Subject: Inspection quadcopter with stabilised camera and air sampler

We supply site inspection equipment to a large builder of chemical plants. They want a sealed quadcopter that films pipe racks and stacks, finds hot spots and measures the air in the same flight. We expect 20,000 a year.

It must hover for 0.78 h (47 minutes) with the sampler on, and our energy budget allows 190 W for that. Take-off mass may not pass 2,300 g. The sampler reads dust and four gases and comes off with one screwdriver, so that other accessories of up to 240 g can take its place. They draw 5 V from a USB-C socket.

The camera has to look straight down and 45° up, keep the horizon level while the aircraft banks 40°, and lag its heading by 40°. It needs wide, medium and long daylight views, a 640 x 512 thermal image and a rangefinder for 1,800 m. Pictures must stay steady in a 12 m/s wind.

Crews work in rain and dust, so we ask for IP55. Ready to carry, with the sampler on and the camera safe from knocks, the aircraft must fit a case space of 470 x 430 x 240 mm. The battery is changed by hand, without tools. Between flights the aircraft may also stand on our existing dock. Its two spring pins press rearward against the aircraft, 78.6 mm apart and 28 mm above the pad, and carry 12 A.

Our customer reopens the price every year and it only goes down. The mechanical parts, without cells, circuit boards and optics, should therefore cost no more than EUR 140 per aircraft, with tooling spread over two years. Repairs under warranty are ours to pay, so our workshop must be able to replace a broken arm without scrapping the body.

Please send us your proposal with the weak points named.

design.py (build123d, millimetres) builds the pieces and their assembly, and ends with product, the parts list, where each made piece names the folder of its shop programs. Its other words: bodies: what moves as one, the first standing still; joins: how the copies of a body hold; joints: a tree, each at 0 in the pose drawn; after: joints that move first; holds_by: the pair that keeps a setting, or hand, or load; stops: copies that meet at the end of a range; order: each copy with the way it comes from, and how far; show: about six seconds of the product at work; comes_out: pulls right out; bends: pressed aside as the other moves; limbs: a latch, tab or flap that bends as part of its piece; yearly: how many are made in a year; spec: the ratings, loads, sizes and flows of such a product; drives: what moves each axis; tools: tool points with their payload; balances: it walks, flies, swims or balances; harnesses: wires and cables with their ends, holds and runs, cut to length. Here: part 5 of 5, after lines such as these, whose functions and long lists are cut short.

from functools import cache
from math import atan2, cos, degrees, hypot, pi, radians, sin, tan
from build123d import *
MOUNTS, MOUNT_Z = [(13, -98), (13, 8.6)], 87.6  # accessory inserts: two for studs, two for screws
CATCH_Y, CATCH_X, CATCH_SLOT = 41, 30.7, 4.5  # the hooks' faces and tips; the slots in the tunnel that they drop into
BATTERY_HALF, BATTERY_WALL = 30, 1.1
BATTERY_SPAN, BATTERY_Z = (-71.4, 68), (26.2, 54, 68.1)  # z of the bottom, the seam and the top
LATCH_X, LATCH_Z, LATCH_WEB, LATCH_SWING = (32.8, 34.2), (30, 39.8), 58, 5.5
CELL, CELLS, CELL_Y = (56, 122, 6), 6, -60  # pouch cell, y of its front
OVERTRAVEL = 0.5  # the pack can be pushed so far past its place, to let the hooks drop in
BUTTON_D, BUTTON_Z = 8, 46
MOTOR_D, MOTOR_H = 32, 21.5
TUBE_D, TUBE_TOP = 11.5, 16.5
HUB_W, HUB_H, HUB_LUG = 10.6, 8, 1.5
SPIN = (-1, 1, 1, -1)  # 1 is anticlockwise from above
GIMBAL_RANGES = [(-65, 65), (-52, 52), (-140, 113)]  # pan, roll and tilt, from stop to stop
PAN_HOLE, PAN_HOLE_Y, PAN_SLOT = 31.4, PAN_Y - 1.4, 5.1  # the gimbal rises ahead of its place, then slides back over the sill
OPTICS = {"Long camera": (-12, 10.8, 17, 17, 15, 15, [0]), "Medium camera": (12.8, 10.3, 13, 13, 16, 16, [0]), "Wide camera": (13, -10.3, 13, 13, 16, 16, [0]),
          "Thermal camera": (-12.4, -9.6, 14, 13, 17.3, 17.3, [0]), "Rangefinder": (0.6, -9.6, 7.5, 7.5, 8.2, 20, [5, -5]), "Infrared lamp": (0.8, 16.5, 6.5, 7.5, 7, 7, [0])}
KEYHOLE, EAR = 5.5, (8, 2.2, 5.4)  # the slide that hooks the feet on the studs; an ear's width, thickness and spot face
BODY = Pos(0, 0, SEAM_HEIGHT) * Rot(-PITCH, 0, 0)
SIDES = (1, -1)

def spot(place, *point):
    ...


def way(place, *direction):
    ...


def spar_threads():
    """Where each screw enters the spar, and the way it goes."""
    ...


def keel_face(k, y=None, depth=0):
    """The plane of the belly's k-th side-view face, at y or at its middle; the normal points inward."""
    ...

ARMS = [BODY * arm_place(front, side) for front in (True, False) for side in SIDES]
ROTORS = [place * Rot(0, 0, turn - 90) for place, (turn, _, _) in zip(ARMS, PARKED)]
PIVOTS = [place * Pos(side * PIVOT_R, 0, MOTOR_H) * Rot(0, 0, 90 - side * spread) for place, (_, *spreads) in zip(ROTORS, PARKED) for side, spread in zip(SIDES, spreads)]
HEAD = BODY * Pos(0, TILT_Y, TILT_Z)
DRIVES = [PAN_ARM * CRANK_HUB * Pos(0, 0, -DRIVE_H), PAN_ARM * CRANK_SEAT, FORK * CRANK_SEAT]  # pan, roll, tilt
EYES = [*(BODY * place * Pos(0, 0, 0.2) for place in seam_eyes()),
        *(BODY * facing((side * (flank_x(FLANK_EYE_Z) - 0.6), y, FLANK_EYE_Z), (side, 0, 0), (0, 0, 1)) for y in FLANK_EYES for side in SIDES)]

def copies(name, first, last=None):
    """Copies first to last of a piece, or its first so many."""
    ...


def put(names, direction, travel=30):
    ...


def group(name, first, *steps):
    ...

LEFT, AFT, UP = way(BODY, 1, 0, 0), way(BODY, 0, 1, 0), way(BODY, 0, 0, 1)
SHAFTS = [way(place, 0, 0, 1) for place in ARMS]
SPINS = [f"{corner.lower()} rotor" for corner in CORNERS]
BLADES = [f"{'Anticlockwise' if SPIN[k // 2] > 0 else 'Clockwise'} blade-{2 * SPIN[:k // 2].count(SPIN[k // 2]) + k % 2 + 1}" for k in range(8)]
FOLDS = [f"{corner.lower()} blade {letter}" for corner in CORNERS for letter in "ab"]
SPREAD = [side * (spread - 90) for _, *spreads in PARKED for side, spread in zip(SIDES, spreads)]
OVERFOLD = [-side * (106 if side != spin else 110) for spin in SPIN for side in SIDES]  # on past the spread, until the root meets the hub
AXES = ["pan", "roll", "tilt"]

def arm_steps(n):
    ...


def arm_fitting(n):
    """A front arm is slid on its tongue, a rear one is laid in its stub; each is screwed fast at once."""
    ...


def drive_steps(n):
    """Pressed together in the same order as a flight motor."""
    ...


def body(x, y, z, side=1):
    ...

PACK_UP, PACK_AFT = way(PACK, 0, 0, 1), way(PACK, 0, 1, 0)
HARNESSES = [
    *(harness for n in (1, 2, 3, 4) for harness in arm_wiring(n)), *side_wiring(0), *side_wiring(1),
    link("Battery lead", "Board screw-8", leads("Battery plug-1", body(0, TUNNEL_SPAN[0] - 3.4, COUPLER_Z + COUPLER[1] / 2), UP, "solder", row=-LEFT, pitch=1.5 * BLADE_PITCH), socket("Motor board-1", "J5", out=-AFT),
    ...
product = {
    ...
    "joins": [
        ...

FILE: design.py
        *([f"Motor bearing inner-{k}", f"Motor shaft-{(k + 1) // 2}", "press"] for k in range(1, 9)),  # a push fit between collar and clip
        *(join for n in (1, 2, 3) for join in (
            [f"Drive stator-{n}", f"Drive base-{n}", "glue"], [f"Drive magnets-{n}", f"Drive rotor-{n}", "glue"],
            [f"Drive spindle-{n}", f"Drive rotor-{n}", "press"], [f"Encoder magnet-{n}", f"Drive spindle-{n}", "glue"])),
        *([f"{piece}-{k}", f"Drive base-{(k + 1) // 2}", "press"] for piece in ("Drive bearing outer", "Stop pin") for k in range(1, 7)),
        *([f"Drive bearing inner-{k}", f"Drive spindle-{(k + 1) // 2}", "press"] for k in range(1, 7)),  # push fits
        ["Drive bearing outer-7", "Idler housing-1", "press"], ["Idler pin-1", "Fork-1", "press"], ["Idler housing-1", "Head housing-1", "glue"],
        ["Crank cover-1", "Pan arm-1", "glue"], ["Crank cover-2", "Fork-1", "glue"], ["Crank cover-3", "Fork-1", "glue"], ["Wire grip-1", "Pan arm-1", "glue"], ["Wire grip-2", "Fork-1", "glue"],
        ["Crank cover-1", "Drive rotor-1", "glue"], ["Crank cover-2", "Drive rotor-2", "glue"], ["Crank cover-3", "Drive rotor-2", "glue"],
        *([f"{name}-1", "Camera board-1", "solder"] for name in OPTICS),  # by board-to-board plugs
        *([f"{name}-1", "Lens carrier-1", "glue"] for name in OPTICS),
        *([pane, "Head bezel-1", "glue"] for pane in ("Large window-1", "Thermal window-1", *copies("Camera window", 2), *copies("Small window", 3))),
        *([copy, other, "snap"] for copy in copies("Damper", 4) for other in ("Frame-1", "Damper plate-1")),  # buttoned in; at 3.5 N/mm in all the gimbal floats at 20 Hz, under a third of the rotors' speed
        *([copy, "Frame-1", "glue"] for copy in ("Battery tunnel-1", "Top gasket-1", "Tail gasket-1", *copies("Fisheye camera", 8), *copies("Vent filter", 2), *copies("Charging contact", 2), *copies("Arm grommet", 2), "Heat spreader-1")),
        ["Gimbal seal-1", "Frame-1", "snap"], ["Card cover-1", "Frame-1", "press"],
        ["Bay wall-1", "Frame-1", "glue"],  # a bead of sealant all round
        ["Blower grommet-1", "Heat sink-1", "glue"],
        *([copy, "Belly cover-1", "glue"] for copy in ("Downward sensor-1", "Belly gasket-1", "Duct gasket-1", *copies("Duct filter", 2))),
        *([copy, "Top cover-1", "press"] for copy in copies("Insert", 4)), *([copy, "Frame-1", "press"] for copy in copies("Tenon insert", 4)),  # knurled, and melted in
        ["Beacon lens-1", "Top cover-1", "glue"], ["Accessory socket-1", "Top cover-1", "glue"], ["Battery plug-1", "Battery tunnel-1", "glue"],
        *([copy, "Battery tunnel-1", "glue"] for copy in ("Coupler gasket-1", "Left stern seal-1", "Right stern seal-1")),
        ["Satellite antenna-1", "Satellite board-1", "solder"], ["Processor-1", "Core board-1", "solder"],
        ["Thermal pad-1", "Heat sink-1", "glue"], ["Head pad-1", "Head housing-1", "glue"], *([copy, "Heat spreader-1", "glue"] for copy in copies("Bridge pad", 4)),  # by their own tack
        *([copy, "Battery board-1", "solder"] for copy in ("Battery socket-1", *copies("Cell", CELLS))),  # the cells' tabs are laser-welded
        *([f"Cell-{k + 1}", f"Cell-{k}", "glue"] for k in range(1, CELLS)), *([copy, f"Cell-{CELLS}", "glue"] for copy in copies("Swell pad", 2)), ["Vent membrane-1", "Battery case-1", "glue"],
        ["Cell-1", "Battery case-1", "glue"], ["Power button-1", "Battery case-1", "glue"], ["Battery lid-1", "Battery case-1", "weld"], ["Battery socket-1", "Battery lid-1", "glue"],
        *([copy, "Sampler board-1", "solder"] for copy in copies("Gas sensor", 4)),  # they plug into soldered pin sockets
        ["Dust sensor-1", "Sampler base-1", "glue"], ["Sampler grille-1", "Sampler hood-1", "glue"],
    ],
    "joints": [
        {"name": "cover", "type": "slide", "on": "airframe", "moves": "transport cover", "at": HEAD.position, "axis": -AFT, "range": [0, 140], "comes_out": True,
         "holds_by": ["Transport cover-1", "Drive rotor-3"]},
        *({"name": name, "type": "hinge", "on": "airframe", "moves": name, "at": spot(place, 0, 0, TUBE_TOP / 2), "axis": up} for name, place, up in zip(SPINS, ARMS, SHAFTS)),
        *({"name": name, "type": "hinge", "on": SPINS[k // 2], "moves": name, "at": spot(PIVOTS[k], 0, 0, HUB_H / 2), "axis": SHAFTS[k // 2], "range": sorted([0, SPREAD[k] + OVERFOLD[k]]),
           "holds_by": [f"Wave washer-{k + 1}", BLADES[k]]} for k, name in enumerate(FOLDS)),  # a blade folds a little past 0, until it meets its twin
        {"name": "pan", "type": "hinge", "on": "airframe", "moves": "pan arm", "at": spot(DRIVES[0], 0, 0, 3), "axis": UP, "range": GIMBAL_RANGES[0], "after": {"cover": 140}},
        {"name": "roll", "type": "hinge", "on": "pan arm", "moves": "fork", "at": spot(DRIVES[1], 0, 0, 3), "axis": -AFT, "range": GIMBAL_RANGES[1], "after": {"cover": 140}},
        {"name": "tilt", "type": "hinge", "on": "fork", "moves": "head", "at": HEAD.position, "axis": -LEFT, "range": GIMBAL_RANGES[2], "after": {"cover": 140}},
        {"name": "battery", "type": "slide", "on": "airframe", "moves": "battery", "at": spot(BODY, 0, 0, BUTTON_Z), "axis": AFT, "range": [-OVERTRAVEL, 145], "comes_out": True,
         "after": {"left latch": LATCH_SWING, "right latch": LATCH_SWING}, "holds_by": ["Battery case-1", "Battery tunnel-1"]},
    ],
    "limbs": [{"name": f"{name} latch", "of": "Battery case-1", "box": [[x0, CATCH_Y - CATCH_SLOT, LATCH_Z[0] - 1], [x1, BATTERY_SPAN[1], LATCH_Z[1] + 1]],
               "at": body(BATTERY_HALF + 0.4, LATCH_WEB + 0.3, sum(LATCH_Z) / 2, side), "axis": UP * side, "range": [0, LATCH_SWING]}
              for name, side, (x0, x1) in (("left", 1, (BATTERY_HALF + 0.4, 36)), ("right", -1, (-36, -0.4 - BATTERY_HALF)))],
    "bends": [["Transport cover-1", copy] for copy in ("Drive rotor-3", "Idler housing-1", "Frame-1")],  # the keyholes' throats and the brow's barbs spring over them
    "stops": [{"joint": "battery", "at": -OVERTRAVEL, "between": ["Battery case-1", "Battery plug-1"]},
              *({"joint": AXES[n], "at": end, "between": [f"Drive rotor-{n + 1}", f"Stop pin-{k}"]} for n, pins in enumerate([(2, 1), (3, 4), (5, 6)]) for end, k in zip(GIMBAL_RANGES[n], pins))],
    "drives": [
        *({"joint": name, "by": [f"Motor stator-{n}", f"Motor magnets-{n}"], "rated": 0.12, "peak": 0.25, "speed": 37800} for n, name in enumerate(SPINS, 1)),  # 0.025 N m an ampere; 6300 rpm
        *({"joint": name, "by": [f"Drive stator-{n}", f"Drive magnets-{n}"], "rated": 0.015, "peak": 0.03, "speed": 100} for n, name in enumerate(AXES, 1)),
    ],
    "tools": [{"on": "Top cover-1", "at": spot(BODY, 0, (MOUNTS[0][1] + MOUNTS[1][1]) / 2, MOUNT_Z), "payload_kg": 0.24}],
    "balances": True,  # it flies
    "harnesses": HARNESSES,
    "order": [
        {"put": ["Frame-1"]},
        {"put": ["Bay wall-1"], "path": [AFT * -22, UP * -70]}, put("Bay screw-1", LEFT), put("Bay screw-2", -LEFT), put(copies("Charging contact", 2), -AFT),
        put("Front spar-1", UP), put(["Spar screw-1", "Spar screw-3"], -way(BODY, *spar_threads()[0][1]), 8), put(["Spar screw-2", "Spar screw-4"], -way(BODY, *spar_threads()[1][1]), 8),
        put(["Fisheye camera-5", "Fisheye camera-7"], LEFT), put(["Fisheye camera-6", "Fisheye camera-8"], -LEFT),
        group("tunnel", "Battery tunnel-1", put("Battery plug-1", AFT, 145), put("Coupler gasket-1", AFT, 145), put("Left stern seal-1", LEFT), put("Right stern seal-1", -LEFT)), put("@tunnel", UP, 60),
        put("Heat spreader-1", UP, 60), put([*copies("Vent filter", 2), *copies("Bridge pad", 4)], UP),
        *(step for n in (1, 2, 3, 4) for step in (*arm_steps(n), *arm_fitting(n))),
        put("Motor board-1", UP), group("receiver", "Satellite board-1", put("Satellite antenna-1", UP)), put("@receiver", UP), put(copies("Board screw", 8), UP),
        group("core", "Core board-1", put("Processor-1", -UP)), put("@core", -UP), put(copies("Core screw", 4), -UP), put("Card cover-1", -LEFT),
        *drive_steps(1), *drive_steps(2), *drive_steps(3),
        group("optics", "Camera board-1", *(put(f"{name}-1", -AFT) for name in OPTICS)),
        group("bezel", "Head bezel-1", put(["Large window-1", "Thermal window-1", *copies("Camera window", 2), *copies("Small window", 3)], -AFT)),
        group("idler", "Idler housing-1", put(["Drive bearing outer-7", "Drive bearing inner-7"], -LEFT)),
        group("camera head", "Head housing-1", put("@tilt motor", LEFT), put(copies("Head screw", 3), -LEFT, 60), put("@idler", -LEFT), put("Head pad-1", -AFT, 45),
              put("@optics", -AFT, 45), put(copies("Head screw", 4, 5), -AFT, 45), put("Lens carrier-1", -AFT), put("Head gasket-1", -AFT), put("@bezel", -AFT), put(copies("Bezel screw", 4), -AFT)),
        group("pan link", "Pan arm-1", put("@pan motor", UP), put(copies("Hub screw", 3), -UP), put("Wire grip-1", UP)),
        group("gimbal", "Fork-1", put("@roll motor", AFT), put(copies("Hub screw", 4, 6), -AFT), put("Wire grip-2", AFT),
              {"put": ["@camera head"], "path": [LEFT * -2.35, AFT * -60]}, put("Idler pin-1", -LEFT), put("Driver board-3", LEFT), put(copies("Drive screw", 7, 9), LEFT),
              {"put": ["@pan link"], "path": [AFT * 3, UP * 60]}, put("Driver board-2", AFT), put(copies("Drive screw", 4, 6), AFT),
              put("Crank cover-2", LEFT), put("Crank cover-3", -LEFT), put("Crank cover-1", AFT)),
        put(copies("Damper", 4), UP), {"put": ["@gimbal"], "path": [AFT * -PAN_SLOT, UP * -90]}, put("Gimbal seal-1", UP), put("Damper plate-1", UP),
        put(copies("Board spacer", 3), UP), put("Driver board-1", UP), put(copies("Drive screw", 3), UP),
        group("cooler", "Heat sink-1", put("Blower grommet-1", UP), put("Blower-1", -UP), put(copies("Blower screw", 2), -UP), put("Thermal pad-1", UP)),
        group("belly", "Belly cover-1", put("Duct filter-1", way(BODY, *keel_face(1).z_dir)), put(["Duct filter-2", "Downward sensor-1", "Duct gasket-1"], UP), put("@cooler", UP), put(copies("Sink screw", 6), UP),
              put("Belly gasket-1", UP)),
        put(["Top gasket-1", "Tail gasket-1"], UP), *(put(f"Fisheye camera-{n}", way(EYES[n - 1], 0, 0, 1)) for n in (1, 2, 3, 4)),
        put("@belly", -UP, 40), put(copies("Belly screw", 6), -UP),
        group("top", "Top cover-1", put([*copies("Insert", 4), "Beacon lens-1", "Accessory socket-1"], UP)),
        {"put": ["@top"], "path": [way(BODY, 0, -1.2, 13), UP * 50]}, put([*copies("Cover screw", 4), *copies("Waist screw", 2)], UP), put(copies("Stub screw", 2), -UP, 40),

        *(step for n, place in enumerate(ROTORS, 1) for step in (
            put(f"Propeller hub-{n}", SHAFTS[n - 1]),
            *(step for k, side in zip((2 * n - 1, 2 * n), SIDES) for step in (
                group(f"blade {k}", BLADES[k - 1], put(f"Thrust washer-{k}", -SHAFTS[n - 1]), put(f"Wave washer-{k}", SHAFTS[n - 1])), put(f"@blade {k}", way(place, side, 0, 0), 20))),
            put(copies("Blade pin", 2 * n - 1, 2 * n), SHAFTS[n - 1]))),
        group("gas board", "Sampler board-1", put(copies("Gas sensor", 4), PACK_UP)), group("hood", "Sampler hood-1", put("Sampler grille-1", PACK_AFT, 160)),
        group("sampler", "Sampler base-1", put("Sampler fan-1", -PACK_AFT), put(copies("Fan screw", 2), -PACK_AFT), put("Dust sensor-1", PACK_UP, 60), put("@gas board", PACK_UP, 45),
              put(copies("Sampler board screw", 4), PACK_UP, 45), put("@hood", -PACK_AFT, 140), put("Hood screw-1", LEFT), put("Hood screw-2", -LEFT)),
        put(copies("Sampler stud", 2), UP), {"put": ["@sampler"], "path": [AFT * -KEYHOLE, UP * 40]}, put(copies("Sampler screw", 2), UP, 10),
        group("cell stack", "Cell-1", *(put(f"Cell-{k}", UP) for k in range(2, CELLS + 1)), put("Battery board-1", -AFT), put("Battery socket-1", -AFT), put(copies("Swell pad", 2), UP)),
        group("battery pack", "Battery case-1", put(["Power button-1", "Vent membrane-1"], AFT), put("@cell stack", UP, 45), put("Battery lid-1", UP)), put("@battery pack", AFT, 145),
        put("Transport cover-1", -AFT, 70),
    ],
    "show": [
        {"move": {"cover": 140}, "seconds": 0.7},
        {"move": dict(zip(FOLDS, SPREAD)), "seconds": 0.8},
        *({"move": {**{name: 720 * k * spin for name, spin in zip(SPINS, SPIN)}, **dict(zip(AXES, aim))}, "seconds": 1.1, "steady": True}
          for k, aim in enumerate([(0, 0, -90), (40, 0, 45), (-40, 28, 0), (0, -28, 0), (0, 0, 0)], 1)),
    ],
    # 1850 g with its battery; the sampler (170 g) and the transport cover (25 g) are estimates.
    "spec": {"grams": 2045, "size": [416, 378, 213], "volts": 22.14, "watts": 190, "ip": 55, "run_hours": 0.71,
             "loads": [{"on": f"Propeller hub-{n}", "newtons": 13.2, "way": up, "at": spot(ARMS[n - 1], 0, 0, MOTOR_H + HUB_H / 2)} for n, up in enumerate(SHAFTS, 1)]},  # full thrust
}
